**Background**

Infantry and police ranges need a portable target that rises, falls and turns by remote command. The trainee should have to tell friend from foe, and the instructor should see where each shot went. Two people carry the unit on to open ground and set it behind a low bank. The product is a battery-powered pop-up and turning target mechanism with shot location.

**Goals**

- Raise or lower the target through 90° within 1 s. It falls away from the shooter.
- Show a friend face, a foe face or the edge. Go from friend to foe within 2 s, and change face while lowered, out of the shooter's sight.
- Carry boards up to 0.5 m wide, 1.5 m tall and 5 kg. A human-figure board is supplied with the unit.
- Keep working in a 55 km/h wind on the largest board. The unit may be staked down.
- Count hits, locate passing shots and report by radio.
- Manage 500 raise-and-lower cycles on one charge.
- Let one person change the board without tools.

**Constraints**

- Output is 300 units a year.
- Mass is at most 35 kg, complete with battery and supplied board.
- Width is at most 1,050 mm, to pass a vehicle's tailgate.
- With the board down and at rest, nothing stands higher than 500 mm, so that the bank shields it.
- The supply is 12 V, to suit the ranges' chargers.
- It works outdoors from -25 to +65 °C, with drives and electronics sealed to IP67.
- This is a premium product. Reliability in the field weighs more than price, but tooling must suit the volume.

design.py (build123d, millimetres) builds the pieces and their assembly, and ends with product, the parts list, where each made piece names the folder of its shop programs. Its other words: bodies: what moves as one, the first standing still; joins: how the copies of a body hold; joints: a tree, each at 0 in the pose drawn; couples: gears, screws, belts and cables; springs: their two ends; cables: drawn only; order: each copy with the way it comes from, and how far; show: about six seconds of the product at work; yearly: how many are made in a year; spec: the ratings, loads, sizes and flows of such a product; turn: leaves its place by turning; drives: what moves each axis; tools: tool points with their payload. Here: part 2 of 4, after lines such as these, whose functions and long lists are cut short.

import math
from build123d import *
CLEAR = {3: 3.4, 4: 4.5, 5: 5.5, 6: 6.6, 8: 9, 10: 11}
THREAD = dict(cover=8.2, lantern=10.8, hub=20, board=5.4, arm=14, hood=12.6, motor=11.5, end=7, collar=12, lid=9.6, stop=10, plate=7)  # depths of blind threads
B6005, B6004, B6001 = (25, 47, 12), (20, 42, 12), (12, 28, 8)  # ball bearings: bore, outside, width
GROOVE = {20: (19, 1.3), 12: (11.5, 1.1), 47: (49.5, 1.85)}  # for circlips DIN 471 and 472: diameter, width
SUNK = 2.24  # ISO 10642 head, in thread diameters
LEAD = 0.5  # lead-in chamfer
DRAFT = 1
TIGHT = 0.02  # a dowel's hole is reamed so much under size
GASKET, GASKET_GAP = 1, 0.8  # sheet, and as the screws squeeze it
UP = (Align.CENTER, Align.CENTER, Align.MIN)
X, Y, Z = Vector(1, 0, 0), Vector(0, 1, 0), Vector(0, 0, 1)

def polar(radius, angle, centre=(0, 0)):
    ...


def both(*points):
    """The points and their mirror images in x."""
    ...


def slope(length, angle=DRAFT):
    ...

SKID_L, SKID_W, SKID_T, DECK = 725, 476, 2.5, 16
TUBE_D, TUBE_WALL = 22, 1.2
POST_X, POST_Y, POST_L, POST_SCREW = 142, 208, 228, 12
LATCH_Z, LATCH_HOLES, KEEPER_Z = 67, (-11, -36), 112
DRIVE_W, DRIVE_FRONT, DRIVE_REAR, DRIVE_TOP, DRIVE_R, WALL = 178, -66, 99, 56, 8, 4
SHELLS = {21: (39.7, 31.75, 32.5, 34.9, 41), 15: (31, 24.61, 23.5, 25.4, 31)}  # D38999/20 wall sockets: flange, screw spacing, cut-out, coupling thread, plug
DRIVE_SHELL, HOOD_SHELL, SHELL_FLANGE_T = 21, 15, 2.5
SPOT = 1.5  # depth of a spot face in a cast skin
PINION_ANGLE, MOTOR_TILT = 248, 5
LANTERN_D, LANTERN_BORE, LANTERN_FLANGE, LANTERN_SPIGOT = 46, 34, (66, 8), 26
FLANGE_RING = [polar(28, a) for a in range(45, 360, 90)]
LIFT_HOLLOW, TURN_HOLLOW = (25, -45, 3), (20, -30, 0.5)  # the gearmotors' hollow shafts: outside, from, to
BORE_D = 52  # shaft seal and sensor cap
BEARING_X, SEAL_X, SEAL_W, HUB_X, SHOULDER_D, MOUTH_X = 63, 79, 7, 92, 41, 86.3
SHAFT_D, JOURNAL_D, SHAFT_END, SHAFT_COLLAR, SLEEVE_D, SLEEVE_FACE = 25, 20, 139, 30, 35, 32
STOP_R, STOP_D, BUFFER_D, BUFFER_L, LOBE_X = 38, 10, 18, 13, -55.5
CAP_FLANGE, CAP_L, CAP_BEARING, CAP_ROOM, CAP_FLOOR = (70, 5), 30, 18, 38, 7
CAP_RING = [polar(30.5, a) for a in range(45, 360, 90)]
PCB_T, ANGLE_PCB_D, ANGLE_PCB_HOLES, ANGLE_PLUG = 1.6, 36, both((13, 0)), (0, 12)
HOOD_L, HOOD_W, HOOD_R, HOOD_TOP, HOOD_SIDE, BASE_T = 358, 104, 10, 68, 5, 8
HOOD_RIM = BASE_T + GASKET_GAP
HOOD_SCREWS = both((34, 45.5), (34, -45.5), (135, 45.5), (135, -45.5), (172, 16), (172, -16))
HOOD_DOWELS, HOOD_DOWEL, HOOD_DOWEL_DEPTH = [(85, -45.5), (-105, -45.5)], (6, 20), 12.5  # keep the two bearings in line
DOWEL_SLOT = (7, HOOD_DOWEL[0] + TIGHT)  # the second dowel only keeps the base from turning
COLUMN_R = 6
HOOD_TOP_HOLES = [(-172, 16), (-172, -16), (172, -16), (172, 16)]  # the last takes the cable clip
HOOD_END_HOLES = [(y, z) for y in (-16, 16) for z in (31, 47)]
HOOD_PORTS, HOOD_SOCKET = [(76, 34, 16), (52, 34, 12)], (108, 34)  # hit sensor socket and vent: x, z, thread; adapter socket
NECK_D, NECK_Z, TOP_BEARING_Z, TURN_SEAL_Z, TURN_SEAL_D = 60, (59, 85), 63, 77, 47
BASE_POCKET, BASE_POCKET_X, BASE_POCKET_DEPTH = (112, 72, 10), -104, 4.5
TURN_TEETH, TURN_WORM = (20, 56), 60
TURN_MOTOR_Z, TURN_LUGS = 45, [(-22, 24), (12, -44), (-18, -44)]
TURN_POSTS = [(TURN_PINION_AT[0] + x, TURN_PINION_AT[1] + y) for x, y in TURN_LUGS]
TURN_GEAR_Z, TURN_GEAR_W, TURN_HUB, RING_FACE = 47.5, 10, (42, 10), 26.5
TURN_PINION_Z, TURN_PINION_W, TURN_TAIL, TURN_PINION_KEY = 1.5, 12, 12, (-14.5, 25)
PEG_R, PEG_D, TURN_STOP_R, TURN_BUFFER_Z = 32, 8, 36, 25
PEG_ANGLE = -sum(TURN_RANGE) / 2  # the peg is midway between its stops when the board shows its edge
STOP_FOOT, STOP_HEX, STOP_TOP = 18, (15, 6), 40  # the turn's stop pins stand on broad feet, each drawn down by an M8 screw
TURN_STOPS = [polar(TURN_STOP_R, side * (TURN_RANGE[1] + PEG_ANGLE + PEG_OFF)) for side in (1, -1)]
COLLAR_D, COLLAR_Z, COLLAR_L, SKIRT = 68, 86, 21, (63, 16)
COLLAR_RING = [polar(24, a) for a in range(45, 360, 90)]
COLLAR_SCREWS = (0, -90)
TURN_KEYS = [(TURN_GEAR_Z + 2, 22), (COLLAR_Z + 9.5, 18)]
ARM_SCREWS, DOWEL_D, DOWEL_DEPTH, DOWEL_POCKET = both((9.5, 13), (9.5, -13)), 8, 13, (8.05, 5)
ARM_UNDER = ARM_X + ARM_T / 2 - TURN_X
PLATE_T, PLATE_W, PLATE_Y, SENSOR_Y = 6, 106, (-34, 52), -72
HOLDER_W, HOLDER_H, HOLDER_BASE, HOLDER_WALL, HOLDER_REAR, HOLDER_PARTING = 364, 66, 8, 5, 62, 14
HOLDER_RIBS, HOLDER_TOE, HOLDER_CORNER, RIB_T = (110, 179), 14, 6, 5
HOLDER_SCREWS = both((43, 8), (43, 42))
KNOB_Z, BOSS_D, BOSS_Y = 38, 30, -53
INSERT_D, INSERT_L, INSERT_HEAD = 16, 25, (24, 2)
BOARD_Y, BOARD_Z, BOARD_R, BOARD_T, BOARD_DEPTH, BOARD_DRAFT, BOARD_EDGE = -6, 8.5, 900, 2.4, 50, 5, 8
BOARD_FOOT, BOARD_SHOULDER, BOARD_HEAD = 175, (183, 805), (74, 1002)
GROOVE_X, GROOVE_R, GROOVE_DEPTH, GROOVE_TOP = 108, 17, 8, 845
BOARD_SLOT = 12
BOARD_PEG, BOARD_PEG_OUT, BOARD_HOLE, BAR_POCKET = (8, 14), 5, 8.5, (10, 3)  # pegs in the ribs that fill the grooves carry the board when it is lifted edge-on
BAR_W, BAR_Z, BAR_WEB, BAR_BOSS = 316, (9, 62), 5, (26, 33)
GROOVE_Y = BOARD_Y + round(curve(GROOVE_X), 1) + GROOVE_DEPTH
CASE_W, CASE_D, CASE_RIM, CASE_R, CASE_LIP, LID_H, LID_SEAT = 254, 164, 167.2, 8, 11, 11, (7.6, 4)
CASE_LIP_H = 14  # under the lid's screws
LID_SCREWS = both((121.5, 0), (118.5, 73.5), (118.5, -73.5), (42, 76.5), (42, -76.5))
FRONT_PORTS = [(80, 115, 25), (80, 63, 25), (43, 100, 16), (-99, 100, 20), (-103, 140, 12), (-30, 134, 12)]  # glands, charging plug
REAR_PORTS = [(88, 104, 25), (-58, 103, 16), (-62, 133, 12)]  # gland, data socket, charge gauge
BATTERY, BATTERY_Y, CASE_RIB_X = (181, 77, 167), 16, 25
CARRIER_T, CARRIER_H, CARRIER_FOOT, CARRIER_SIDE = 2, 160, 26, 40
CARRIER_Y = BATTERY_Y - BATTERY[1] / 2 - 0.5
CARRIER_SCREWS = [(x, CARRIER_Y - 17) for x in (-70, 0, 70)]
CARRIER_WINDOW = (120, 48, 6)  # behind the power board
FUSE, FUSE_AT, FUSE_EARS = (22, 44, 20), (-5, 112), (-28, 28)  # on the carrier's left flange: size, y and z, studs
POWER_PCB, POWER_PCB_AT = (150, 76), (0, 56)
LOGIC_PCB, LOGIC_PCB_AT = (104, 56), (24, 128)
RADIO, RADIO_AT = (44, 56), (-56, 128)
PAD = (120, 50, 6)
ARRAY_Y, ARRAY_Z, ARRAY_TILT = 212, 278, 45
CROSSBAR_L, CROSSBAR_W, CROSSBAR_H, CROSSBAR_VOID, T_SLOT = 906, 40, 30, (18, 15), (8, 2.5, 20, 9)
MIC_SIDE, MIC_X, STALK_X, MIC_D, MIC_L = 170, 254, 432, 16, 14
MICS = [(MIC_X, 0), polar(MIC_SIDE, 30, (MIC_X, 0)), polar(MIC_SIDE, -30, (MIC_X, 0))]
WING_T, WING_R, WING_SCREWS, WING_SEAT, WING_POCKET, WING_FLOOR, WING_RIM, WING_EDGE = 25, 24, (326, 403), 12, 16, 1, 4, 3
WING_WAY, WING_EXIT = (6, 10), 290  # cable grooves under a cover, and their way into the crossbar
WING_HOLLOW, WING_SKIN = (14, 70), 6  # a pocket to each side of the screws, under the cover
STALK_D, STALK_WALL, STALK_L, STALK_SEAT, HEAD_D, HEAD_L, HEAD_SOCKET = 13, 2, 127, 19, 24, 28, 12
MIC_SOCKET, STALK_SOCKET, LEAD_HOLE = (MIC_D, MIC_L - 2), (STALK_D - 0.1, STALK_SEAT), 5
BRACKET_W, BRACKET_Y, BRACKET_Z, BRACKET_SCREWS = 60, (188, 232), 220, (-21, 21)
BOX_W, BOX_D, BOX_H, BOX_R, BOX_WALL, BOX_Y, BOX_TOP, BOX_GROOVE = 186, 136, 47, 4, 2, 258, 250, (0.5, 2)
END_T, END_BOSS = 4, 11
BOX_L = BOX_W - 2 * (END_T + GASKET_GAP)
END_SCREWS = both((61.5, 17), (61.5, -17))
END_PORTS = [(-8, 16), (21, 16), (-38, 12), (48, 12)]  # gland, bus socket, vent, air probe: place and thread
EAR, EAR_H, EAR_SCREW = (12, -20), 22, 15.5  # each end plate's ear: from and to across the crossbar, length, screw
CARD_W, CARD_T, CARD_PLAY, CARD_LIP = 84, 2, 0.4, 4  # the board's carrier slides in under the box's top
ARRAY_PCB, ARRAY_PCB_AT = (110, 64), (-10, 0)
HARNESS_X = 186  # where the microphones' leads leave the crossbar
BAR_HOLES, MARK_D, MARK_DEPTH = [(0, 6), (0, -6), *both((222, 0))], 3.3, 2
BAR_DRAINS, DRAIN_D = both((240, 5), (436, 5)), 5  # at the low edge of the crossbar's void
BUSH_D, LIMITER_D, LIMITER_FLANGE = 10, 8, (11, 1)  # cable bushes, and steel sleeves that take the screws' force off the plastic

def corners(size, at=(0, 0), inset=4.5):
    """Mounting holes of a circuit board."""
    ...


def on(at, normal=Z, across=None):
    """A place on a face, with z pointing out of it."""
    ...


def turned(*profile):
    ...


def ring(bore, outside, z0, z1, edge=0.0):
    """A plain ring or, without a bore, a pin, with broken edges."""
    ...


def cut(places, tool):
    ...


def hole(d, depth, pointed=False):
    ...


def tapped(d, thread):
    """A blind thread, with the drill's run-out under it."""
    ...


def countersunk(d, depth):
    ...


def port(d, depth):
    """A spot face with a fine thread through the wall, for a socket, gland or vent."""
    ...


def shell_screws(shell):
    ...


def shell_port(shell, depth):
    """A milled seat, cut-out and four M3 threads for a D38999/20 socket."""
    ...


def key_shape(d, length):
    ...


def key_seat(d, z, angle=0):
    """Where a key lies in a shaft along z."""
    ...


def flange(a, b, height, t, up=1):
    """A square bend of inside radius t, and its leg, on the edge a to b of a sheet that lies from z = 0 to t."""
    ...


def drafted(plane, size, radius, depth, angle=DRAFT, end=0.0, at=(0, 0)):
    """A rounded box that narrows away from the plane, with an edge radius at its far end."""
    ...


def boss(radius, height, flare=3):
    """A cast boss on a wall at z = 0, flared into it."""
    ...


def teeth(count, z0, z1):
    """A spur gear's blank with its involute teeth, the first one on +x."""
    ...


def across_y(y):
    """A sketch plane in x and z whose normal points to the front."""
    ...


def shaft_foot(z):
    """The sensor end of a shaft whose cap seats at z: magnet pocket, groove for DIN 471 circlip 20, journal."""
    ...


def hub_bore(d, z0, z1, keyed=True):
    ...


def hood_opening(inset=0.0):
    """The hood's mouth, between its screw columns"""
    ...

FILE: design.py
def hood_casting(stock=0.0):
    rim, ceiling, grow = HOOD_RIM - stock, HOOD_TOP - WALL, 2 * slope(stock)
    on_wall = Plane(on((HOOD_SOCKET[0], HOOD_W / 2 - HOOD_SIDE + 1, HOOD_SOCKET[1]), -Y))
    with BuildPart() as room:
        add(drafted(Plane.XY.offset(HOOD_RIM - 3), (HOOD_L - 2 * HOOD_SIDE + 0.2, HOOD_W - 2 * HOOD_SIDE + 0.2), HOOD_R - 3, ceiling - HOOD_RIM + 3, 1.5, end=3))
        for x, y, foot in [(*p, HOOD_RIM - 4) for p in HOOD_SCREWS + HOOD_DOWELS] + [(*p, TURN_MOTOR_Z + 1.5) for p in TURN_POSTS]:
            out = (math.copysign(10, x), 0) if abs(y) < HOOD_W / 4 else (0, math.copysign(10, y))
            with BuildSketch(Plane.XY.offset(foot)):
                with Locations((x + out[0], y + out[1])):
                    SlotCenterToCenter(20, 2 * COLUMN_R - 0.4, rotation=90 * (out[0] == 0))
            extrude(amount=HOOD_TOP - foot, taper=-1.5, mode=Mode.SUBTRACT)
        cut([Pos(x, y) for x, y in TURN_POSTS], turned((0, TURN_MOTOR_Z - stock), (5.3, TURN_MOTOR_Z - stock), (5.3, TURN_MOTOR_Z), (5.5, TURN_MOTOR_Z + 2), (0, TURN_MOTOR_Z + 2)))
        add(turned((0, NECK_Z[0] - stock), (NECK_D / 2, NECK_Z[0] - stock), (NECK_D / 2 + 3, ceiling), (0, ceiling)), mode=Mode.SUBTRACT)
        for x, z, d in HOOD_PORTS:  # pads give the threads their length
            cut([on((x, HOOD_W / 2 - HOOD_SIDE, z), -Y)], boss(d / 2 + 2.5, 2.5, 1))
        add(drafted(on_wall, (SHELLS[HOOD_SHELL][0] + 2,) * 2, 4, 3.5, 15), mode=Mode.SUBTRACT)
    with BuildPart() as hood:
        add(drafted(Plane.XY.offset(rim), (HOOD_L + grow, HOOD_W + grow), HOOD_R + grow / 2, HOOD_TOP - rim, end=3))
        add(turned((0, HOOD_TOP), (NECK_D / 2 + 1.5, HOOD_TOP), (NECK_D / 2, HOOD_TOP + 1.5), (NECK_D / 2 - slope(NECK_Z[1] + stock - HOOD_TOP - 1.5, 2), NECK_Z[1] + stock), (0, NECK_Z[1] + stock)))
        add(room.part, mode=Mode.SUBTRACT)
    return hood.part


HOOD_PORT_Y = HOOD_W / 2 - 0.5 - SPOT
HOOD_SEAT_AT = on((HOOD_SOCKET[0], HOOD_PORT_Y, HOOD_SOCKET[1]), Y)


def make_turn_housing():
    (low, top), z, seat, seal, (groove, width) = NECK_Z, TOP_BEARING_Z, B6005[1] / 2, TURN_SEAL_D / 2, GROOVE[47]
    with BuildPart() as hood:
        add(hood_casting())
        # Groove for DIN 472 circlip 47, seat of a 6005 bearing, shoulder, seat of the shaft seal
        add(turned((0, low - 1), (seat + LEAD, low - 1), (seat + LEAD, low), (seat, low + LEAD), (seat, z - width), (groove / 2, z - width), (groove / 2, z), (seat, z), (seat, z + B6005[2]),
                   (SHOULDER_D / 2, z + B6005[2]), (SHOULDER_D / 2, TURN_SEAL_Z), (seal, TURN_SEAL_Z), (seal, top - LEAD), (seal + LEAD, top), (0, top)), mode=Mode.SUBTRACT)
        cut([on((x, y, HOOD_RIM), -Z) for x, y in HOOD_SCREWS], tapped(5, THREAD["hood"]))
        cut([on((x, y, HOOD_RIM), -Z) for x, y in HOOD_DOWELS], hole(HOOD_DOWEL[0] - TIGHT, HOOD_DOWEL_DEPTH, pointed=True))
        cut([on((x, y, TURN_MOTOR_Z), -Z) for x, y in TURN_POSTS], tapped(5, THREAD["motor"]))
        cut([Pos(x, y, HOOD_TOP) for x, y in HOOD_TOP_HOLES], tapped(4, THREAD["cover"]))
        cut([on((HOOD_L / 2, y, z), X) for y, z in HOOD_END_HOLES], tapped(3, THREAD["end"]))
        for x, z, d in HOOD_PORTS:
            cut([on((x, HOOD_PORT_Y, z), Y)], port(d, 7))
        cut([HOOD_SEAT_AT], shell_port(HOOD_SHELL, 7))
    return hood.part


def make_turn_base():
    with BuildPart() as base:
        with BuildSketch():
            RectangleRounded(HOOD_L, HOOD_W, HOOD_R)
            with Locations(*HOOD_SCREWS):
                Circle(CLEAR[5] / 2, mode=Mode.SUBTRACT)
            with Locations(*[(ARM_UNDER + x, y) for x, y in ARM_SCREWS]):
                Circle(CLEAR[6] / 2, mode=Mode.SUBTRACT)
            with Locations(HOOD_DOWELS[1]):
                SlotOverall(*DOWEL_SLOT, mode=Mode.SUBTRACT)
        extrude(amount=BASE_T)
        with BuildSketch(Plane.XY.offset(BASE_T)):
            with Locations((BASE_POCKET_X, 0)):
                RectangleRounded(*BASE_POCKET)
        extrude(amount=-BASE_POCKET_DEPTH, mode=Mode.SUBTRACT)
        add(turned((0, 0), (BORE_D / 2 + 1, 0), (BORE_D / 2, 1), (BORE_D / 2, BASE_T), (0, BASE_T)), mode=Mode.SUBTRACT)
        for d, places in ((4, CAP_RING), (HOOD_DOWEL[0] + TIGHT, HOOD_DOWELS[:1])):
            cut([Pos(x, y, BASE_T) for x, y in places], hole(d, BASE_T + 1))
        cut([on((x, y, 0), -Z) for x, y in TURN_STOPS], countersunk(8, BASE_T + 1))
        cut([on((ARM_UNDER, 0, 0), -Z)], hole(*DOWEL_POCKET))  # blind, so that no water passes
    return base.part


def make_turn_gasket():
    with BuildPart() as gasket:
        with BuildSketch():
            RectangleRounded(HOOD_L - 0.6, HOOD_W - 0.6, HOOD_R)
            add(hood_opening(), mode=Mode.SUBTRACT)
            with Locations(*HOOD_SCREWS):
                Circle(CLEAR[5] / 2, mode=Mode.SUBTRACT)
            with Locations(*HOOD_DOWELS):
                Circle(HOOD_DOWEL[0] / 2 + 0.1, mode=Mode.SUBTRACT)
        extrude(amount=GASKET)
    return gasket.part


TURN_SHAFT_TOP = COLLAR_Z + COLLAR_L - 0.5


def make_turn_shaft():
    r, face, rim, low, seat = SHAFT_D / 2, RING_FACE / 2, SHAFT_COLLAR / 2, CAP_BEARING + B6004[2], TURN_GEAR_Z - TURN_HUB[1]
    with BuildPart() as shaft:
        add(turned(*shaft_foot(0), (JOURNAL_D / 2, low), (face, low), (rim, low + rim - face), (rim, seat - LEAD), (rim - LEAD, seat), (r, seat), (r, TURN_SHAFT_TOP - 1), (r - 1, TURN_SHAFT_TOP), (0, TURN_SHAFT_TOP)))
        for (z, length), angle in zip(TURN_KEYS, (0, 180)):
            cut([key_seat(SHAFT_D, z, angle)], key_shape(SHAFT_D, length))
        cut([Pos(0, 0, TURN_SHAFT_TOP)], tapped(6, THREAD["collar"]))
    return shaft.part


def make_turn_gear():
    """Its upper boss bears on the 6005's inner ring."""
    length, (hub, drop), face = TOP_BEARING_Z - TURN_GEAR_Z, TURN_HUB, SLEEVE_FACE / 2
    with BuildPart() as gear:
        add(teeth(TURN_TEETH[1], 0, TURN_GEAR_W))
        add(turned((0, -drop), (hub / 2 - LEAD, -drop), (hub / 2, LEAD - drop), (hub / 2, 0), (face + 2, 0), (face + 2, length - 2), (face, length), (0, length)))
        add(hub_bore(SHAFT_D, -drop, length), mode=Mode.SUBTRACT)
        cut([Pos(*polar(PEG_R, PEG_ANGLE), TURN_GEAR_W)], hole(PEG_D - TIGHT, TURN_GEAR_W + 1))
    return gear.part


def make_turn_pinion():
    """Cut on its own shaft, and drawn from the gearmotor's face: groove for DIN 471 circlip 12, keyed tail, shoulder, teeth."""
    (_, clip, shoulder), r, (groove, width) = TURN_HOLLOW, TURN_TAIL / 2, GROOVE[12]
    with BuildPart() as pinion:
        add(turned((0, clip - 3), (r - LEAD, clip - 3), (r, clip - 3 + LEAD), (r, clip - width), (groove / 2, clip - width), (groove / 2, clip), (r, clip), (r, shoulder), (r + 2, shoulder), (r + 2, TURN_PINION_Z), (0, TURN_PINION_Z)))
        add(teeth(TURN_TEETH[0], TURN_PINION_Z, TURN_PINION_Z + TURN_PINION_W))
        cut([key_seat(TURN_TAIL, TURN_PINION_KEY[0])], key_shape(TURN_TAIL, TURN_PINION_KEY[1]))
    return pinion.part


def make_turn_stop_pin():
    """Drawn from the base's underside; a spanner holds its hexagon."""
    foot, r, (across, high) = STOP_FOOT / 2, STOP_D / 2, STOP_HEX
    with BuildPart() as pin:
        add(turned((0, BASE_T), (foot, BASE_T), (foot, TURN_BUFFER_Z), (r, TURN_BUFFER_Z), (r, STOP_TOP - 1), (r - 1, STOP_TOP), (0, STOP_TOP)))
        add(ring(0, 2 * STOP_FOOT, TURN_BUFFER_Z - high, TURN_BUFFER_Z) - hexagon(across, 0, STOP_TOP), mode=Mode.SUBTRACT)
        cut([on((0, 0, BASE_T), -Z)], tapped(8, THREAD["stop"]))
    return pin.part


def make_collar():
    r, (skirt, drop) = COLLAR_D / 2, SKIRT
    with BuildPart() as collar:
        add(turned((0, 0), (skirt / 2, 0), (skirt / 2, LEAD - drop), (skirt / 2 + LEAD, -drop), (r - 1, -drop), (r, 1 - drop), (r, COLLAR_L - 1), (r - 1, COLLAR_L), (0, COLLAR_L)))
        with Locations(Rot(0, 0, 180)):
            add(hub_bore(SHAFT_D, 0, COLLAR_L), mode=Mode.SUBTRACT)
        cut([Pos(x, y, COLLAR_L) for x, y in COLLAR_RING], tapped(6, THREAD["collar"]))
        cut([Rot(0, 0, a) * on((r, 0, COLLAR_L / 2), X) for a in COLLAR_SCREWS], hole(6, r - 5))
    return collar.part


# Holder and board
def make_holder_plate():
    with BuildPart() as plate:
        with BuildSketch() as outline:
            Polygon(*[(x, y) for x, y in ((PLATE_W / 2, PLATE_Y[1]), (-PLATE_W / 2, PLATE_Y[1]), (-PLATE_W / 2, -6), (-26, PLATE_Y[0]), (-12, PLATE_Y[0] - 6), (-12, SENSOR_Y), (12, SENSOR_Y), (12, PLATE_Y[0] - 6), (26, PLATE_Y[0]), (PLATE_W / 2, -6))], align=None)
            fillet(outline.vertices().filter_by(lambda v: v.Y > SENSOR_Y + 1), 8)
            with Locations((0, SENSOR_Y)):  # the tongue carries the hit sensor
                Circle(12)
        extrude(amount=PLATE_T)
        cut([Pos(x, y, PLATE_T) for x, y in [*COLLAR_RING, (0, 0), (0, SENSOR_Y)]], countersunk(6, PLATE_T + 1))
        cut([Pos(x, y, PLATE_T) for x, y in HOLDER_SCREWS], hole(6, PLATE_T + 1))
    return plate.part


def swept_back(y, z0, z1, y_top=None):
    """All that lies behind the board's curve, with that curve passing through y (and y_top at z1)."""
    centre = BOARD_Y + BOARD_R
    return Pos(0, centre) * Rot(0, 0, 90) * turned((0, z0), (centre - y, z0), (centre - (y if y_top is None else y_top), z1), (0, z1))


def holder_top(y):
    """Height of the base's drafted top."""
    return HOLDER_BASE - slope(abs(y - HOLDER_PARTING))


def holder_seat(y):
    """A countersunk head lies just under it."""
    return holder_top(y) - 0.2


BOARD_PEGS = [on((x, GROOVE_Y, z), Y) for x, z in both((GROOVE_X, KNOB_Z))]


def holder_casting(stock=0.0):
    face, toe, part = BOARD_Y - HOLDER_WALL, BOARD_Y - HOLDER_WALL - HOLDER_TOE, across_y(HOLDER_PARTING)
    low, reach = -stock - slope(50), 2 * HOLDER_W
    with BuildPart() as ribs:  # base, middle rib and upright ribs, drawn to the front
        with BuildSketch(part):
            with Locations((0, (HOLDER_BASE + low) / 2)):
                Rectangle(reach, HOLDER_BASE - low)
        extrude(amount=50, taper=DRAFT)
        for x in HOLDER_RIBS:
            with BuildSketch(part):
                with Locations(*both((x, HOLDER_H / 2 + 4))):
                    Rectangle(RIB_T + 1, HOLDER_H)
            extrude(amount=50, taper=DRAFT)
        with BuildSketch(part):
            with Locations((0, KNOB_Z - 2)):
                Rectangle(reach, RIB_T + 1.5)
        extrude(amount=50, taper=DRAFT)
        add(swept_back(toe - 2, -10, HOLDER_H + 2, face - 1), mode=Mode.INTERSECT)
    with BuildPart() as gusset:  # the middle rib runs out to the boss
        with BuildSketch(part):
            with Locations((0, KNOB_Z - 2)):
                Rectangle(reach, RIB_T + 1.5)
        extrude(amount=70, taper=DRAFT)
        with BuildSketch():
            Polygon((HOLDER_RIBS[0], 0), (-HOLDER_RIBS[0], 0), (-HOLDER_RIBS[0], face - 2), (0, BOSS_Y + 1), (HOLDER_RIBS[0], face - 2), align=None)
        extrude(amount=HOLDER_H, mode=Mode.INTERSECT)
    with BuildPart() as holder:
        add(swept_back(face, 2, HOLDER_H + 2))
        add(gusset.part)
        add(ribs.part)
        with Locations(on((0, face + 2, KNOB_Z), -Y)):
            Cone(BOSS_D / 2 + 0.6, BOSS_D / 2 + 0.6 - slope(face + 2 - BOSS_Y + stock), face + 2 - BOSS_Y + stock, align=UP)
        with BuildSketch(part):
            with Locations((0, (HOLDER_H + low) / 2)):
                Rectangle(HOLDER_W + 1, HOLDER_H - low)
        extrude(amount=80, taper=DRAFT, mode=Mode.INTERSECT)
        with BuildPart(mode=Mode.SUBTRACT):  # the board's seat, down to the base
            with BuildSketch(Plane.YZ):
                Polygon((-20, holder_top(-20)), (HOLDER_PARTING, HOLDER_BASE), (HOLDER_PARTING + 1, HOLDER_BASE), (HOLDER_PARTING + 1, HOLDER_H + 5), (-20, HOLDER_H + 5), align=None)
            extrude(amount=HOLDER_W, both=True)
            add(swept_back(BOARD_Y, 0, HOLDER_H + 9), mode=Mode.INTERSECT)
        with BuildSketch(Plane.XY.offset(HOLDER_BASE - 2)):  # a rib fills each of the board's grooves, where the bar presses
            with Locations(*both((GROOVE_X, GROOVE_Y - GROOVE_R))):
                RectangleRounded(2 * GROOVE_R - 1, 2 * GROOVE_R, GROOVE_R - 2)
            with Locations((0, BOARD_Y + BOARD_R)):
                Circle(BOARD_R + HOLDER_WALL / 2, mode=Mode.INTERSECT)
        extrude(amount=HOLDER_H - HOLDER_BASE)
        with BuildSketch(part):  # the base's rear half
            with Locations((0, (HOLDER_BASE + low) / 2)):
                Rectangle(HOLDER_W + 1, HOLDER_BASE - low)
        extrude(amount=HOLDER_PARTING - HOLDER_REAR, taper=DRAFT)
        fillet(holder.faces().sort_by(Axis.Y)[-1].edges().filter_by(Axis.Z), HOLDER_CORNER)
    return holder.part


def make_holder():
    with BuildPart() as holder:
        add(holder_casting())
        split(bisect_by=Plane.XY)
        cut([on((0, BOSS_Y, KNOB_Z), -Y)], turned((0, 0), (INSERT_D / 2 + LEAD, 0), (INSERT_D / 2, -LEAD), (INSERT_D / 2, -INSERT_L - 1), (CLEAR[10] / 2, -INSERT_L - 1), (CLEAR[10] / 2, -60), (0, -60)))
        cut([Pos(x, y, holder_seat(y)) for x, y in HOLDER_SCREWS], countersunk(6, HOLDER_BASE + 1))
        cut(BOARD_PEGS, hole(BOARD_PEG[0] - TIGHT, BOARD_PEG[1] - BOARD_PEG_OUT + 1, pointed=True))
    return holder.part


def make_holder_insert():
    r, (head, thick) = INSERT_D / 2 + 0.025, INSERT_HEAD
    with BuildPart() as insert:
        add(turned((5, thick), (head / 2 - LEAD, thick), (head / 2, thick - LEAD), (head / 2, 0), (r, 0), (r, 1 - INSERT_L), (r - LEAD, -INSERT_L), (5, -INSERT_L)))
    return insert.part


def bar_casting(stock=0.0):
    """Drawn lying on its flat face, with the knob's axis on z."""
    height, middle, (d, reach) = BAR_Z[1] - BAR_Z[0], KNOB_Z - sum(BAR_Z) / 2, BAR_BOSS
    with BuildPart() as bar:
        add(drafted(Plane.XY, (BAR_W, height), 3, reach - 3, 1.5, at=(0, middle)))
        with BuildSketch(Plane.XZ):
            Polygon((BAR_W / 2, 0), (BAR_W / 2, BAR_WEB + 4), (d / 2, reach - 3), (-d / 2, reach - 3), (-BAR_W / 2, BAR_WEB + 4), (-BAR_W / 2, 0), align=None)
        extrude(amount=height, both=True, mode=Mode.INTERSECT)
        for x, y in both((BAR_W / 4 + 3, middle)):  # a channel to each side of the boss
            add(drafted(Plane((x, y, reach), x_dir=X, z_dir=-Z), (BAR_W / 2 + 1, height - 2 * RIB_T + 0.6), 6, reach - BAR_WEB, 2, end=3), mode=Mode.SUBTRACT)
        Cone(d / 2 + 1, d / 2 + 1 - slope(reach + stock, 1.5), reach + stock, align=UP)
    return bar.part


def make_clamp_bar():
    with BuildPart() as bar:
        add(bar_casting())
        cut([Pos(0, 0, BAR_BOSS[1])], hole(CLEAR[10], BAR_BOSS[1] + 1))
        cut([on((x, y, 0), -Z) for x, y in both((GROOVE_X, 0))], hole(*BAR_POCKET))  # room for the pegs
    return bar.part


def board_body(inset, below, behind):
    """The silhouette as a solid, less inset all round; it runs on below the foot and behind the rim."""
    (shoulder, low), (head, top) = BOARD_SHOULDER, BOARD_HEAD
    foot, grow = BOARD_FOOT - (shoulder - BOARD_FOOT) * below / low, slope(behind, BOARD_DRAFT) - inset
    with BuildPart() as body:
        with BuildSketch(across_y(BOARD_DEPTH + behind)) as outline:
            Polygon((foot, -below), (shoulder, low), (head, top), (-head, top), (-shoulder, low), (-foot, -below), align=None)
            fillet(outline.vertices(), 20)
            offset(amount=grow)
        extrude(amount=BOARD_DEPTH + behind + 1, taper=BOARD_DRAFT)
        add(Pos(0, -BOARD_Y) * swept_back(BOARD_Y + inset, -below - 20, top + 20), mode=Mode.INTERSECT)
        fillet(body.faces().sort_by(Axis.Y)[0].edges(), BOARD_EDGE - inset)
        with BuildPart(mode=Mode.SUBTRACT) as grooves:  # they stiffen the board
            with BuildSketch(across_y(GROOVE_Y - BOARD_Y + inset)):
                with Locations(*both((GROOVE_X, (GROOVE_TOP - below) / 2 + 10))):
                    SlotCenterToCenter(GROOVE_TOP + below - 80, 2 * (GROOVE_R + inset), rotation=90)
            extrude(amount=2 * GROOVE_R)
            fillet(grooves.faces().group_by(Axis.Y)[-1].edges(), GROOVE_R + inset - 2)
        fillet([edge for face in body.faces().filter_by(GeomType.CYLINDER) for wire in face.inner_wires() for edge in wire.edges()], BOARD_EDGE - inset)
    return body.part


def make_silhouette():
    with BuildPart() as board:
        add(board_body(0, 90, 1))
        add(board_body(BOARD_T, 90, 2), mode=Mode.SUBTRACT)
        split(bisect_by=Plane.XY)
        split(bisect_by=across_y(BOARD_DEPTH))
        with BuildSketch(Plane.XZ):  # slips over the knob's stud
            SlotCenterToCenter(2 * (KNOB_Z - BOARD_Z), BOARD_SLOT, rotation=90)
        extrude(amount=10, both=True, mode=Mode.SUBTRACT)
        cut([Pos(0, -BOARD_Y, -BOARD_Z) * place for place in BOARD_PEGS], ring(0, BOARD_HOLE, -2, BOARD_T + 1))
    return board.part


# Control case
def case_side(z):
    return CASE_D / 2 - slope(CASE_RIM - z)


def case_outside(stock=0.0):
    grow = 2 * slope(stock)
    return drafted(Plane((0, 0, CASE_RIM + stock), x_dir=X, z_dir=-Z), (CASE_W + grow, CASE_D + grow), CASE_R + grow / 2, CASE_RIM + stock, end=4)


def case_ports():
    """The seat of each fitting, with z pointing out of the case."""
    return [(on((x, side * round(case_side(z) - SPOT, 1), z), Y * side, X * -side), d) for side, ports in ((-1, FRONT_PORTS), (1, REAR_PORTS)) for x, z, d in ports]


def case_room(reach=1.0):
    """The case's core"""
    shrink = 2 * (WALL + slope(CASE_LIP_H))
    with BuildPart() as room:
        add(drafted(Plane((0, 0, CASE_RIM - CASE_LIP_H), x_dir=X, z_dir=-Z), (CASE_W - shrink, CASE_D - shrink), CASE_R - 1, CASE_RIM - CASE_LIP_H - WALL, end=3))
        chamfer(room.faces().sort_by(Axis.Z)[-1].edges(), 3.5)
        with BuildSketch(Plane.XY.offset(CASE_RIM + reach)):
            RectangleRounded(CASE_W - 2 * CASE_LIP, CASE_D - 2 * CASE_LIP, 16)
        extrude(amount=-reach - CASE_LIP_H - 1)
        for place, d in case_ports():  # pads give the threads their length
            cut([place * Rot(180, 0, 0) * Pos(0, 0, WALL - SPOT)], boss(d / 2 + 3, SPOT + 1.5, 1.5))
        with BuildSketch():  # ribs behind the battery
            with Locations(*both((CASE_RIB_X, BATTERY_Y + BATTERY[1] / 2 + 0.5 + 15))):
                SlotOverall(30, WALL, rotation=90)
        extrude(amount=0.7 * BATTERY[2], mode=Mode.SUBTRACT)
    return room.part


def make_case():
    with BuildPart() as case:
        add(case_outside())
        add(case_room(), mode=Mode.SUBTRACT)
        cut([Pos(x, y, CASE_RIM) for x, y in LID_SCREWS], tapped(4, THREAD["lid"]))
        cut([on((x, y, 0), -Z) for x, y in CARRIER_SCREWS], countersunk(4, WALL + 1))
        for place, d in case_ports():
            cut([place], port(d, 8))
    return case.part


def lid_casting(stock=0.0):
    parting = Plane.XY.offset(LID_H - WALL)
    with BuildPart() as lid:
        add(drafted(parting, (CASE_W, CASE_D), CASE_R, WALL, 2, end=1))
        add(drafted(parting.reverse(), (CASE_W, CASE_D), CASE_R, LID_H - WALL + stock))
        grow = 2 * slope(stock + 1, 5) - 2 * CASE_LIP
        add(drafted(Plane.XY.offset(-stock - 1), (CASE_W + grow, CASE_D + grow), 16 + CASE_LIP + grow / 2, LID_H - WALL + stock + 1, 5, end=3), mode=Mode.SUBTRACT)
    return lid.part


def make_case_lid():
    with BuildPart() as lid:
        add(lid_casting())
        cut([Pos(x, y, LID_H - LID_SEAT[1]) for x, y in LID_SCREWS], ring(0, LID_SEAT[0], 0, LID_H) + hole(CLEAR[4], LID_H))
    return lid.part


def make_case_gasket():
    with BuildPart() as gasket:
        with BuildSketch():
            RectangleRounded(CASE_W - 0.6, CASE_D - 0.6, CASE_R)
            RectangleRounded(CASE_W - 2 * CASE_LIP, CASE_D - 2 * CASE_LIP, 16, mode=Mode.SUBTRACT)
            with Locations(*LID_SCREWS):
                Circle(CLEAR[4] / 2, mode=Mode.SUBTRACT)
        extrude(amount=GASKET)
    return gasket.part


def make_battery_pad():
    with BuildPart() as pad:
        with BuildSketch():
            RectangleRounded(PAD[0], PAD[1], 3)
        extrude(amount=PAD[2])
    return pad.part


def carrier_standoffs():
    return corners(POWER_PCB, POWER_PCB_AT) + corners(LOGIC_PCB, LOGIC_PCB_AT) + corners(RADIO, RADIO_AT)[::3]


def carrier_bends():
    x, low = BATTERY[0] / 2 + 1 - CARRIER_T, WALL + 2 * CARRIER_T
    return [((8 - x, low), (x - 8, low)), ((x, low + 12), (x, CARRIER_H - 10)), ((-x, CARRIER_H - 10), (-x, low + 12))]


FUSE_SEAT = on((-BATTERY[0] / 2 - 1 - CARRIER_T, FUSE_AT[1], CARRIER_Y - FUSE_AT[0]), -X, Z)  # in the carrier's own frame

def make_board_carrier():
    """Drawn with the battery's side on z = 0 and y upward"""
    foot, right, left = carrier_bends()
    with BuildPart() as carrier:
        with BuildSketch() as web:
            Polygon((left[0][0], foot[0][1]), (right[0][0], foot[0][1]), (right[0][0], CARRIER_H), (left[0][0], CARRIER_H), align=None)
            fillet(web.vertices(), 4)
            with Locations(*carrier_standoffs()):
                Circle(4.2 / 2, mode=Mode.SUBTRACT)
            with Locations(POWER_PCB_AT):
                RectangleRounded(*CARRIER_WINDOW, mode=Mode.SUBTRACT)
        extrude(amount=CARRIER_T)
        add(flange(*foot, CARRIER_FOOT, CARRIER_T))
        for a, b in (right, left):  # they hold the battery's ends
            add(flange(a, b, CARRIER_SIDE, CARRIER_T, up=-1))
        cut([on((x, WALL, CARRIER_Y - y), -Y) for x, y in CARRIER_SCREWS], hole(5.4, 3))
        cut([FUSE_SEAT * Pos(0, v) for v in FUSE_EARS], hole(4, 3))
    return carrier.part


def circuit_board(size):
    with BuildPart() as board:
        with BuildSketch():
            RectangleRounded(*size, 2)
            with Locations(*corners(size)):
                Circle(1.6, mode=Mode.SUBTRACT)
        extrude(amount=PCB_T)
    return board.part


def make_power_board():
    return circuit_board(POWER_PCB)


def make_logic_board():
    return circuit_board(LOGIC_PCB)


def make_array_board():
    return circuit_board(ARRAY_PCB)


def make_angle_board():
    with BuildPart() as board:
        with BuildSketch():
            Circle(ANGLE_PCB_D / 2)
            with Locations(*ANGLE_PCB_HOLES):
                Circle(1.6, mode=Mode.SUBTRACT)
        extrude(amount=PCB_T)
    return board.part


# Shot-location array
ARRAY = Pos(0, ARRAY_Y, ARRAY_Z) * Rot(-ARRAY_TILT, 0, 0)


def array_point(v, w):
    """A point across the crossbar, in the frame's y and z."""
    return tuple((ARRAY * Pos(0, v, w)).position)[1:]


def crossbar_section():
    mouth, lip, room, depth = T_SLOT
    with BuildSketch() as section:
        RectangleRounded(CROSSBAR_W, CROSSBAR_H, 2)
        RectangleRounded(*CROSSBAR_VOID, 1.5, mode=Mode.SUBTRACT)
        with Locations(*both((CROSSBAR_W / 2 - (lip + depth) / 2, 0))):
            RectangleRounded(depth - lip, room, 1, mode=Mode.SUBTRACT)
        with Locations(*both((CROSSBAR_W / 2 - lip / 2, 0))):
            Rectangle(lip + 1, mouth, mode=Mode.SUBTRACT)
    return section.sketch


def crossbar_threads():
    """M5 in the top and in the underside."""
    return [x for x, in both(*[(x,) for x in WING_SCREWS])], [side * POST_X + x for side in (1, -1) for x in BRACKET_SCREWS] + [side * (BOX_W / 2 - END_T + EAR_SCREW) for side in (1, -1)]


def crossbar_holes():
    """Threads, cable ways, drains and sighting marks."""
    top, under = crossbar_threads()
    return ([Pos(x, 0, CROSSBAR_H / 2) for x in top] + [on((x, 0, -CROSSBAR_H / 2), -Z) for x in under],
            [Pos(x, y, CROSSBAR_H / 2) for x, y in both((WING_EXIT, 0))] + [on((HARNESS_X, 0, -CROSSBAR_H / 2), -Z)],
            [on((x, y, -CROSSBAR_H / 2), -Z) for x, y in BAR_DRAINS], [Pos(x, y, CROSSBAR_H / 2) for x, y in BAR_HOLES])


def make_crossbar():
    with BuildPart() as bar:
        with BuildSketch(Plane.YZ):
            add(crossbar_section())
        extrude(amount=CROSSBAR_L / 2, both=True)
        *through, marks = crossbar_holes()
        for places, d in zip(through, (5, BUSH_D, DRAIN_D)):
            cut(places, hole(d, CROSSBAR_H / 2))
        cut(marks, hole(MARK_D, MARK_DEPTH, pointed=True))
    return bar.part


def wing_outline(inset=0.0):
    with BuildSketch() as outline:
        Polygon(MICS[0], MICS[2], (STALK_X, 0), MICS[1], align=None)
        offset(amount=WING_R - inset)
    return outline.sketch


def wing_ways():
    """The cable grooves: from each microphone and the stalk to the way into the crossbar."""
    fork = (WING_EXIT, 0)
    return [(MICS[0], fork), (fork, MICS[1]), (fork, MICS[2]), (MICS[1], (STALK_X, 0))]


def wing_hollows():
    with BuildSketch() as hollows:
        with Locations(*[(MIC_X, side * sum(WING_HOLLOW) / 2) for side in (1, -1)]):
            Rectangle(CROSSBAR_L, WING_HOLLOW[1] - WING_HOLLOW[0])
        add(wing_outline(2 * WING_RIM), mode=Mode.INTERSECT)
        fillet(hollows.vertices(), 8)
    return hollows.sketch


def make_sensor_plate():
    with BuildPart() as plate:
        extrude(wing_outline(), amount=WING_T)
        fillet(plate.faces().sort_by(Axis.Z)[-1].edges(), WING_EDGE)
        extrude(wing_outline(WING_RIM), amount=WING_FLOOR, mode=Mode.SUBTRACT)
        extrude(wing_hollows(), amount=WING_T - WING_SKIN, mode=Mode.SUBTRACT)
        with BuildSketch():
            for a, b in wing_ways():
                SlotCenterPoint(((a[0] + b[0]) / 2, (a[1] + b[1]) / 2), b, WING_WAY[0])
        extrude(amount=WING_WAY[1], mode=Mode.SUBTRACT)
        cut([Pos(x, y, WING_T) for x, y in MICS], hole(*MIC_SOCKET) + hole(LEAD_HOLE, WING_T))
        cut([Pos(STALK_X, 0, WING_T)], hole(*STALK_SOCKET))
        cut([Pos(x, 0, WING_T) for x in WING_SCREWS], hole(WING_POCKET, WING_T - WING_SEAT) + hole(LIMITER_D, WING_T))
    return plate.part


def make_plate_cover():
    """Closes the cable grooves"""
    with BuildPart() as cover:
        with BuildSketch():
            add(wing_outline(WING_RIM + 0.3))
            with Locations(*[(x, 0) for x in WING_SCREWS]):
                Circle(LIMITER_D / 2 + 0.3, mode=Mode.SUBTRACT)
            with Locations((WING_EXIT, 0)):
                Circle(5, mode=Mode.SUBTRACT)
        extrude(amount=WING_FLOOR)
    return cover.part


def make_stalk():
    with BuildPart() as stalk:
        add(ring(STALK_D - 2 * STALK_WALL, STALK_D, 0, STALK_L))
    return stalk.part


def make_stalk_head():
    r, socket, mic = HEAD_D / 2, STALK_D / 2 + 0.05, MIC_D / 2
    with BuildPart() as head:
        add(turned((socket + LEAD, 0), (r - 2, 0), (r, 2), (r, HEAD_L - 1), (r - 1, HEAD_L), (mic + LEAD, HEAD_L), (mic, HEAD_L - LEAD), (mic, HEAD_L - MIC_L + 2), (BUSH_D / 2, HEAD_L - MIC_L + 2), (BUSH_D / 2, HEAD_SOCKET), (socket, HEAD_SOCKET), (socket, LEAD)))
    return head.part


BRACKET_SEAT, BRACKET_POCKET = 12, 12  # from the crossbar to the screws' heads, and the room round them
BRACKET_LIP, BRACKET_FRONT, BRACKET_SOCKET = 8, -16, TUBE_D + 0.2
POST_SCREW_L = 35  # passes the post's near wall, and pinches the far one against the socket
POST_BITE = TUBE_D / 2 - TUBE_WALL - math.sqrt((TUBE_D / 2 - TUBE_WALL) ** 2 - (0.4 * 6) ** 2)  # the rim of its tip meets the curved wall so much sooner


def bracket_outline():
    """In the frame's y and z, about the post's top: a seat for the crossbar, with a lip behind it."""
    under, side, rear = -CROSSBAR_H / 2, CROSSBAR_W / 2, BRACKET_Y[1]
    lip, front = array_point(side, under + BRACKET_LIP), array_point(BRACKET_FRONT, under)
    points = [(BRACKET_Y[0], BRACKET_Z), (rear, BRACKET_Z), (rear, lip[1] - (rear - lip[0])), lip, array_point(side, under), front, (BRACKET_Y[0], front[1] - (front[0] - BRACKET_Y[0]))]
    return [(y - POST_Y, z - DECK - POST_L) for y, z in points]


BRACKET_BED = Pos(0, -POST_Y, -DECK - POST_L) * ARRAY * Pos(0, 0, -CROSSBAR_H / 2)  # the seat, in the bracket's own frame


def make_bracket():
    with BuildPart() as bracket:
        with BuildSketch(Plane.YZ):
            Polygon(*bracket_outline(), align=None)
        extrude(amount=BRACKET_W / 2, both=True)
        add(ring(0, BRACKET_SOCKET, BRACKET_Z - DECK - POST_L, 0), mode=Mode.SUBTRACT)
        cut([BRACKET_BED * on((x, 0, -BRACKET_SEAT), -Z) for x in BRACKET_SCREWS], ring(0, BRACKET_POCKET, 0, 30) + hole(CLEAR[5], BRACKET_SEAT + 1))
        cut([on((0, BRACKET_Y[1] - POST_Y, -POST_SCREW), Y)], hole(6, 16))
    return bracket.part


def box_section():
    """Across the extrusion: solid corners for the screws, and two rails for the board's carrier."""
    width, height, slot = BOX_D - 2 * BOX_WALL, BOX_H - 2 * BOX_WALL, CARD_T + CARD_PLAY
    with BuildSketch() as room:
        Rectangle(width, height)
        with Locations(*both((BOX_D / 2, BOX_H / 2), (BOX_D / 2, -BOX_H / 2))):
            RectangleRounded(2 * END_BOSS, 2 * END_BOSS, 4, mode=Mode.SUBTRACT)
        with Locations(*both((CARD_W / 2 - CARD_LIP / 2 + 1.2, height / 2))):
            RectangleRounded(CARD_LIP + 2.4, 2 * (slot + 2), 0.8, mode=Mode.SUBTRACT)
        with Locations((0, (height - slot) / 2)):
            Rectangle(CARD_W + 2 * CARD_PLAY, slot)
    with BuildSketch() as section:
        RectangleRounded(BOX_D, BOX_H, BOX_R)
        add(room.sketch, mode=Mode.SUBTRACT)
        with Locations(*both((BOX_D / 2, 0))):
            Rectangle(2 * BOX_GROOVE[0], BOX_GROOVE[1], mode=Mode.SUBTRACT)
    return section.sketch


def box_threads():
    return [on((side * BOX_L / 2, y, z), X * side) for side in (1, -1) for y, z in END_SCREWS]


def make_array_box():
    with BuildPart() as box:
        with BuildSketch(Plane.YZ):
            add(box_section())
        extrude(amount=BOX_L / 2, both=True)
        cut(box_threads(), tapped(4, THREAD["plate"]))
    return box.part


def ear_point(side, v, below):
    """A point under the crossbar, as the end plate on that side lies flat."""
    y, z = array_point(v, -CROSSBAR_H / 2 - below)
    return side * (y - BOX_Y), z - BOX_TOP + BOX_H / 2


def ear_screw(side):
    return on((*ear_point(side, 0, 0), EAR_SCREW), (*polar(1, 90 - side * ARRAY_TILT), 0), Z)


def end_plate(side, ports=()):
    """Closes the box; its ear is folded outward to lie under the crossbar."""
    rear, front = [ear_point(side, v, 2 * END_T) for v in EAR]
    with BuildPart() as plate:
        with BuildSketch():
            RectangleRounded(BOX_D, BOX_H, BOX_R)
            Polygon(*[(rear[0], 10), rear, front, ear_point(side, EAR[1], 3.5 * END_T), (-side * BOX_D / 2, 10)][::side], align=None)
            for y, d in ports:
                with Locations((y, 0)):
                    Circle(d / 2, mode=Mode.SUBTRACT)
        extrude(amount=END_T)
        add(flange(*(rear, front)[::side], EAR_H, END_T))
        cut([Pos(y, z, END_T) for y, z in END_SCREWS], countersunk(4, END_T + 1))
        cut([ear_screw(side)], hole(CLEAR[5], END_T + 1))
    return plate.part


def make_right_end_plate():
    return end_plate(1, END_PORTS)


def make_left_end_plate():
    return end_plate(-1)


def make_array_gasket():
    """Its broad rim also holds the board's carrier."""
    with BuildPart() as gasket:
        with BuildSketch():
            RectangleRounded(BOX_D, BOX_H, BOX_R)
            RectangleRounded(BOX_D - 2 * END_BOSS, BOX_H - 2 * (BOX_WALL + 2 * CARD_T), 4, mode=Mode.SUBTRACT)
            with Locations(*END_SCREWS):
                Circle(CLEAR[4] / 2, mode=Mode.SUBTRACT)
        extrude(amount=GASKET)
    return gasket.part


def make_array_carrier():
    with BuildPart() as carrier:
        with BuildSketch():
            RectangleRounded(BOX_L, CARD_W, 2)
            with Locations(*corners(ARRAY_PCB, ARRAY_PCB_AT)):
                Circle(4.2 / 2, mode=Mode.SUBTRACT)
        extrude(amount=CARD_T)
    return carrier.part


# Bought parts
def hexagon(across, z0, z1):
    with BuildPart() as prism:
        with BuildSketch(Plane.XY.offset(z0)):
            RegularPolygon(across / 2, 6, major_radius=False)
        extrude(amount=z1 - z0)
    return prism.part


def screw(d, length, head, key, top):
    """A shank under a head of that profile, with a hexagon socket."""
    with BuildPart() as body:
        add(turned((0, -length), (0.4 * d, -length), (d / 2, 0.1 * d - length), *head, (0, top)))
        add(hexagon(key, top - 0.45 * d, top + 1), mode=Mode.SUBTRACT)
    return body.part


def cap_screw(d, length):  # ISO 4762
    r = {3: 2.75, 4: 3.5, 5: 4.25, 6: 5}[d]
    return screw(d, length, [(d / 2, 0), (r, 0), (r, 0.9 * d), (r - 0.1 * d, d)], max(d - 1, 2.5), d)


def button_screw(d, length):  # ISO 7380
    r, high = 0.95 * d, 0.55 * d
    return screw(d, length, [(d / 2, 0), (r, 0), (r, 0.15 * high), (0.9 * r, 0.4 * high), (0.7 * r, 0.75 * high), (0.41 * r, high)], {4: 2.5, 5: 3}[d], high)


def sunk_screw(d, length):  # ISO 10642
    return screw(d, length, [(d / 2, (d - SUNK * d) / 2), (SUNK * d / 2, 0)], {4: 2.5, 6: 4, 8: 5}[d], 0)


def make_board_screw():  # ISO 7045 M3 x 6
    return screw(3, 6, [(1.5, 0), (2.8, 0), (2.8, 1.1), (1.6, 2.4)], 1.5, 2.4)


def make_post_screw():  # ISO 4017 M6, threaded to the head
    with BuildPart() as body:
        add(turned((0, -POST_SCREW_L), (2.4, -POST_SCREW_L), (3, 0.6 - POST_SCREW_L), (3, 0), (0, 0)))
        add(hexagon(10, 0, 4) & ring(0, 11.6, 0, 4, 0.7))
    return body.part


def make_set_screw():  # ISO 4026 M6 x 10
    return screw(6, 10, [(3, 0)], 3, 0)


def lock_nut(d):  # ISO 10511
    across, flats, high = {4: (7, 3.2, 5), 5: (8, 4.7, 6.2)}[d]
    with BuildPart() as nut:
        add(hexagon(across, 0, flats))
        add(ring(0, across - 0.5, flats, high))
        Hole(d / 2)
    return nut.part


def clinch_stud(d, length):
    return turned((0, 0), (d / 2, 0), (d / 2, length - 0.12 * d), (0.38 * d, length), (0, length))


def make_clinch_nut():  # M4
    return turned((2, -0.9), (2.7, -0.9), (2.7, 0), (3.95, 0), (3.95, 2), (2, 2))


def dowel(d, length):  # ISO 2338 and 8734
    return ring(0, d, 0, length, d / 10)


def bearing(bore, outside, width):
    """Inner ring, and outer ring with the balls."""
    race = bore + 0.32 * (outside - bore)
    return ring(bore, race, 0, width, 0.3), ring(race + 0.6, outside, 0, width, 0.3)


def shaft_circlip(groove, thick, lug, band, eye, wide, gap):  # DIN 471
    inner, across = groove / 2, gap / 2 + wide / 2
    with BuildPart() as clip:
        with BuildSketch() as flat:
            with Locations((0, 0.2 * band)):
                Circle(inner + 0.8 * band)
            with Locations(*both((across, -0.6 * inner))):
                Rectangle(wide, inner + lug, align=(Align.CENTER, Align.MAX))
            Circle(inner + lug, mode=Mode.INTERSECT)
            Circle(inner, mode=Mode.SUBTRACT)
            Rectangle(gap, inner + 2 * lug, align=(Align.CENTER, Align.MAX), mode=Mode.SUBTRACT)
            fillet(flat.vertices(), 0.15 * band)
            with Locations(*both((across, -math.sqrt((inner + lug - eye) ** 2 - across**2)))):
                Circle(eye / 2, mode=Mode.SUBTRACT)
        extrude(amount=thick)
    return clip.part


def bore_circlip(groove, thick, lug, band, eye, gap):  # DIN 472
    outer = groove / 2
    reach, across = outer - lug + eye, gap / 2 + eye
    turn = math.asin(across / reach)
    with BuildPart() as clip:
        with BuildSketch() as flat:
            Circle(outer + band)
            with Locations((0, -0.2 * band)):
                Circle(outer - 0.8 * band, mode=Mode.SUBTRACT)
            with Locations(Rot(0, 0, math.degrees(turn)) * Pos(-gap / 4, -outer)):
                Rectangle(2 * eye + gap / 2, 2 * lug)
            mirror(about=Plane.YZ)
            Circle(outer, mode=Mode.INTERSECT)
            Rectangle(gap, 2 * outer, align=(Align.CENTER, Align.MAX), mode=Mode.SUBTRACT)
            fillet(flat.vertices(), 0.2 * band)
            with Locations(*both((across, -reach * math.cos(turn)))):
                Circle(eye / 2, mode=Mode.SUBTRACT)
        extrude(amount=thick)
    return clip.part


def shaft_seal(bore, outside, width=SEAL_W):
    """Its closed side is up."""
    r, o = bore / 2, outside / 2
    return turned((o - LEAD, 0), (o, LEAD), (o, width), (r + 0.8, width), (r + 0.8, 3), (r, 1.6), (r + 0.8, 0.5), (r + 2.2, 0.5), (r + 2.2, width - 2), (o - 1.8, width - 2), (o - 1.8, 0))


def o_ring(bore, cord):
    with BuildPart() as seal:
        Torus((bore + cord) / 2, cord / 2)
    return seal.part


LIFT_MOTOR = dict(drop=31, axis=-24, can=76, start=33, end=112, brake=(56, 24), wheel=62, thick=48, nose=26)
TURN_MOTOR = dict(drop=24, axis=-15, can=48, start=26, end=86, brake=(37, 22), wheel=52, thick=30, nose=22)


def gearmotor_case(drop, axis, can, start, end, brake, wheel, thick, nose):
    """A worm gearmotor under its mounting face; the motor points along x, drop below the output, with its brake on the tail."""
    with BuildPart() as case:
        add(ring(0, wheel, -thick, 0, 2))
        with Locations(on((0, -drop, axis), X)):
            add(turned((0, -nose), (0.2 * can, -nose), (0.24 * can, 3 - nose), (0.24 * can, start - 4), (can / 2, start), (can / 2, end - 5), (can / 2 - 5, end), (0, end)))
            add(ring(0, brake[0], end - 2, end + brake[1], 2))
    return case.part


def make_lift_gearmotor():
    with BuildPart() as case:
        with Locations(Rot(0, 0, MOTOR_TILT - PINION_ANGLE + 180)):
            add(gearmotor_case(**LIFT_MOTOR))
        add(ring(0, LANTERN_BORE - 0.04, -1, LIFT_HOLLOW[2], LEAD))  # pilot
        add(ring(0, LIFT_HOLLOW[0] + 0.1, LIFT_HOLLOW[1] - 0.2, LIFT_HOLLOW[2]), mode=Mode.SUBTRACT)
        cut([Pos(x, y) for x, y in FLANGE_RING], hole(5, 11))
    return case.part


def hollow_shaft(bore, outside, start, end):
    """A gearmotor's output."""
    with BuildPart() as shaft:
        add(ring(0, outside, start, end))
        add(hub_bore(bore, start, end), mode=Mode.SUBTRACT)
    return shaft.part


def make_turn_gearmotor():
    with BuildPart() as case:
        add(mirror(gearmotor_case(**TURN_MOTOR), Plane.YZ, mode=Mode.PRIVATE))
        with BuildSketch():  # three lugs
            for x, y in TURN_LUGS:
                SlotCenterPoint((x / 2, y / 2), (x, y), 11)
        extrude(amount=-6)
        cut([on((x, y, -6), -Z) for x, y in TURN_LUGS], ring(0, 10, 0, 30) + hole(5.3, 7))
        cut([Pos()], hole(TURN_HOLLOW[0] + 0.1, TURN_MOTOR["thick"] + 1))
    return case.part


def make_toggle_latch():
    """Drawn shut and in one piece, with y upward"""
    with BuildPart() as latch:
        with BuildSketch():
            with Locations((0, -18)):
                RectangleRounded(17, 48, 3)
        extrude(amount=3)
        with BuildSketch(Plane.YZ):  # the lever
            Polygon((6, 2), (6, 11), (2, 15), (-38, 13), (-47, 15), (-47, 13.5), (-38, 8), (-12, 2), align=None)
        extrude(amount=10, both=True)
        with Locations((0, 0, 3)):
            Box(17, 100, 8.5, align=UP, mode=Mode.SUBTRACT)
            with Locations((0, -4)):
                Box(17, 22, 14, align=UP, mode=Mode.SUBTRACT)
        with Locations(on((0, 1, 9), X)):  # pivot
            Cylinder(1.5, 21)
        with BuildSketch(Plane.XY.offset(4)):  # bail
            with Locations((0, 7.5)):
                RectangleRounded(25, 43, 6)
                RectangleRounded(17, 35, 2, mode=Mode.SUBTRACT)
            with Locations((0, -12)):
                Rectangle(17, 6, mode=Mode.SUBTRACT)
        extrude(amount=4)
        cut([Pos(0, y, 3) for y in LATCH_HOLES], ring(0, 11, 0, 14) + hole(4.3, 4))
    return latch.part


def make_catch_plate():
    """Drawn about its screw; the latch's bail lies in the hook."""
    bail = LATCH_Z + 25 - KEEPER_Z
    with BuildPart() as plate:
        with BuildSketch():
            with Locations((0, -9)):
                SlotOverall(38, 20, rotation=90)
            Circle(5.3 / 2, mode=Mode.SUBTRACT)
        extrude(amount=3)
        with BuildSketch(Plane.YZ):
            Polygon((bail - 4, 1), (bail, 1), (bail, 12.2), (bail + 5, 12.2), (bail + 5, 15.2), (bail - 1, 15.2), (bail - 4, 12), align=None)
        extrude(amount=6, both=True)
    return plate.part


KNOB_STUD = 90


def make_star_knob():  # DIN 6336, 50
    with BuildPart() as knob:
        with BuildSketch(Plane.XY.offset(17)) as star:
            Circle(25)
            with PolarLocations(29, 7):
                Circle(7.5, mode=Mode.SUBTRACT)
            fillet(star.vertices(), 3)
        extrude(amount=15)
        fillet(knob.faces().sort_by(Axis.Z)[-1].edges(), 2)
        Cylinder(10, 17, align=UP)
        add(turned((0, 0), (5, 0), (5, 1 - KNOB_STUD), (4, -KNOB_STUD), (0, -KNOB_STUD)))
    return knob.part


def fitting(d, across, *outline, bore=0.0, behind=8.0):
    """A panel fitting: a thread in the wall, a hexagon on it, and a turned body."""
    with BuildPart() as body:
        add(turned((0, -behind), (d / 2 - LEAD, -behind), (d / 2, LEAD - behind), (d / 2, 1), *outline, (0, outline[-1][1])))
        add(hexagon(across, 0, 4))
        if bore:
            Hole(bore / 2)
    return body.part


def make_cable_gland():
    with BuildPart() as gland:
        add(fitting(25, 30, (14.4, 1), (14.4, 22), (13, 27), (10, 30), bore=17))
        add(hexagon(30, 8, 20) - ring(0, 20, 0, 30))
        add(ring(0, 18, -2, 0))  # its insert, shut round the cable
    return gland.part


# Cable gland M16 x 1.5
SMALL_GLAND_D = 16  # entry thread, major diameter
SMALL_GLAND_TL = 8  # length of the entry thread, from the hexagon
SMALL_GLAND_RING = 1  # sealing ring under the hexagon, squeezed
SMALL_GLAND_S = 19  # spanner size of body and dome nut
SMALL_GLAND_H = 23  # height above the panel, tightened
SMALL_GLAND_HEX = 5.5  # top of the body's hexagon above the panel
SMALL_GLAND_NECK = 16.1  # neck inside the dome nut
SMALL_GLAND_SEAL = 13.2  # outside of the seal
SMALL_GLAND_CMAX = 10  # thickest cable


def small_gland_helper(s, z, h):
    with BuildPart() as hexagon:
        with Locations((0, 0, z)):
            Cylinder(0.578 * s, h, align=(Align.CENTER, Align.CENTER, Align.MIN))
        chamfer(hexagon.faces().sort_by(Axis.Z)[-1].edges(), 0.05 * s)
        with BuildSketch(Plane.XY.offset(z)):
            RegularPolygon(s / 2, 6, major_radius=False)
        extrude(amount=h, mode=Mode.INTERSECT)
    return hexagon.part


def make_small_gland_body():
    r, top, end = SMALL_GLAND_D / 2, 0.66 * SMALL_GLAND_H, SMALL_GLAND_RING - SMALL_GLAND_TL
    with BuildPart() as body:
        add(small_gland_helper(SMALL_GLAND_S, SMALL_GLAND_RING, SMALL_GLAND_HEX - SMALL_GLAND_RING))
        with BuildSketch(Plane.XZ):  # entry thread below, neck for the dome nut above
            Polygon((0, end), (r - 0.7, end), (r, end + 0.7), (r, SMALL_GLAND_RING + 0.5), (SMALL_GLAND_NECK / 2, SMALL_GLAND_RING + 0.5), (SMALL_GLAND_NECK / 2, top), (0, top), align=None)
        revolve(axis=Axis.Z)
        with BuildSketch(Plane.XZ):  # cable bore, and the pocket of the seal
            Polygon((0, -SMALL_GLAND_TL - 1), (SMALL_GLAND_CMAX / 2 + 0.4, -SMALL_GLAND_TL - 1), (SMALL_GLAND_CMAX / 2 + 0.4, SMALL_GLAND_HEX), (SMALL_GLAND_SEAL / 2, SMALL_GLAND_HEX), (SMALL_GLAND_SEAL / 2, top + 1), (0, top + 1), align=None)
        revolve(axis=Axis.Z, mode=Mode.SUBTRACT)
    return body.part


def make_small_gland_seal():
    with BuildPart() as seal:
        with BuildSketch(Plane.XZ):
            Polygon((SMALL_GLAND_CMAX / 2, SMALL_GLAND_HEX), (SMALL_GLAND_SEAL / 2 - 0.05, SMALL_GLAND_HEX), (SMALL_GLAND_SEAL / 2 - 0.05, 0.7 * SMALL_GLAND_H), (SMALL_GLAND_CMAX / 2 + 0.6, 0.93 * SMALL_GLAND_H), (SMALL_GLAND_CMAX / 2, 0.93 * SMALL_GLAND_H), align=None)
        revolve(axis=Axis.Z)
        with BuildSketch():  # the sealing ring under the hexagon
            Circle(SMALL_GLAND_S / 2)
            Circle(SMALL_GLAND_D / 2 + 0.1, mode=Mode.SUBTRACT)
        extrude(amount=SMALL_GLAND_RING)
    return seal.part


def make_small_gland_dome_nut():
    low, mouth = SMALL_GLAND_HEX + 1, SMALL_GLAND_CMAX / 2 + 0.7
    with BuildPart() as nut:
        add(small_gland_helper(SMALL_GLAND_S, low, 0.64 * SMALL_GLAND_H - low))
        with BuildSketch(Plane.XZ):  # the rounded dome
            with BuildLine():
                Polyline((0, low), (0.48 * SMALL_GLAND_S, low), (0.48 * SMALL_GLAND_S, 0.7 * SMALL_GLAND_H))
                RadiusArc((0.48 * SMALL_GLAND_S, 0.7 * SMALL_GLAND_H), (mouth + 0.5, SMALL_GLAND_H), -0.42 * SMALL_GLAND_S)
                Polyline((mouth + 0.5, SMALL_GLAND_H), (0, SMALL_GLAND_H), (0, low))
            make_face()
        revolve(axis=Axis.Z)
        with BuildSketch(Plane.XZ):  # thread, then the cone that squeezes the seal
            Polygon((0, low - 1), (SMALL_GLAND_NECK / 2 + 0.05, low - 1), (SMALL_GLAND_NECK / 2 + 0.05, 0.67 * SMALL_GLAND_H), (SMALL_GLAND_SEAL / 2, 0.7 * SMALL_GLAND_H + 0.1), (mouth, 0.93 * SMALL_GLAND_H), (mouth, SMALL_GLAND_H + 1), (0, SMALL_GLAND_H + 1), align=None)
        revolve(axis=Axis.Z, mode=Mode.SUBTRACT)
    return nut.part


SOCKET_TOP, PLUG_FOOT, PLUG_TOP = 23, 8, 60  # of the D38999 connectors, from their seat


def shell_plate(shell, bore):
    with BuildSketch() as plate:
        RectangleRounded(SHELLS[shell][0], SHELLS[shell][0], 3)
        with Locations(*shell_screws(shell)):
            Circle(3.2 / 2, mode=Mode.SUBTRACT)
        Circle(bore / 2, mode=Mode.SUBTRACT)
    return plate.sketch


def shell_socket(shell):
    cut_out, coupling = SHELLS[shell][2:4]
    with BuildPart() as socket:
        with BuildSketch(Plane.XY.offset(GASKET_GAP)):
            add(shell_plate(shell, cut_out - 2))
        extrude(amount=SHELL_FLANGE_T)
        add(ring(0, cut_out - 1, -12, GASKET_GAP + 1, LEAD))
        add(ring(0, coupling, GASKET_GAP + 1, SOCKET_TOP))
    return socket.part


def shell_gasket(shell):
    with BuildPart() as gasket:
        with BuildSketch(Plane.XY.offset((GASKET_GAP - GASKET) / 2)):
            add(shell_plate(shell, SHELLS[shell][2]))
        extrude(amount=GASKET)
    return gasket.part


def shell_plug(shell):
    bore, r = SHELLS[shell][3] / 2, SHELLS[shell][4] / 2
    return turned((bore, PLUG_FOOT), (r - LEAD, PLUG_FOOT), (r, PLUG_FOOT + 1), (r, 30), (r - 4, 32), (r - 4, 46), (r / 2, PLUG_TOP), (0, PLUG_TOP), (0, SOCKET_TOP), (bore, SOCKET_TOP))


def make_signal_socket():
    return fitting(16, 19, (6, 1), (6, 14))


def make_signal_plug():
    return turned((6, 5), (7.5, 5), (7.5, 17), (8, 17), (8, 30), (5.5, 40), (0, 40), (0, 14), (6, 14))


def make_vent():
    return fitting(12, 17, (7.5, 1), (7.5, 6), (6, 7.5))
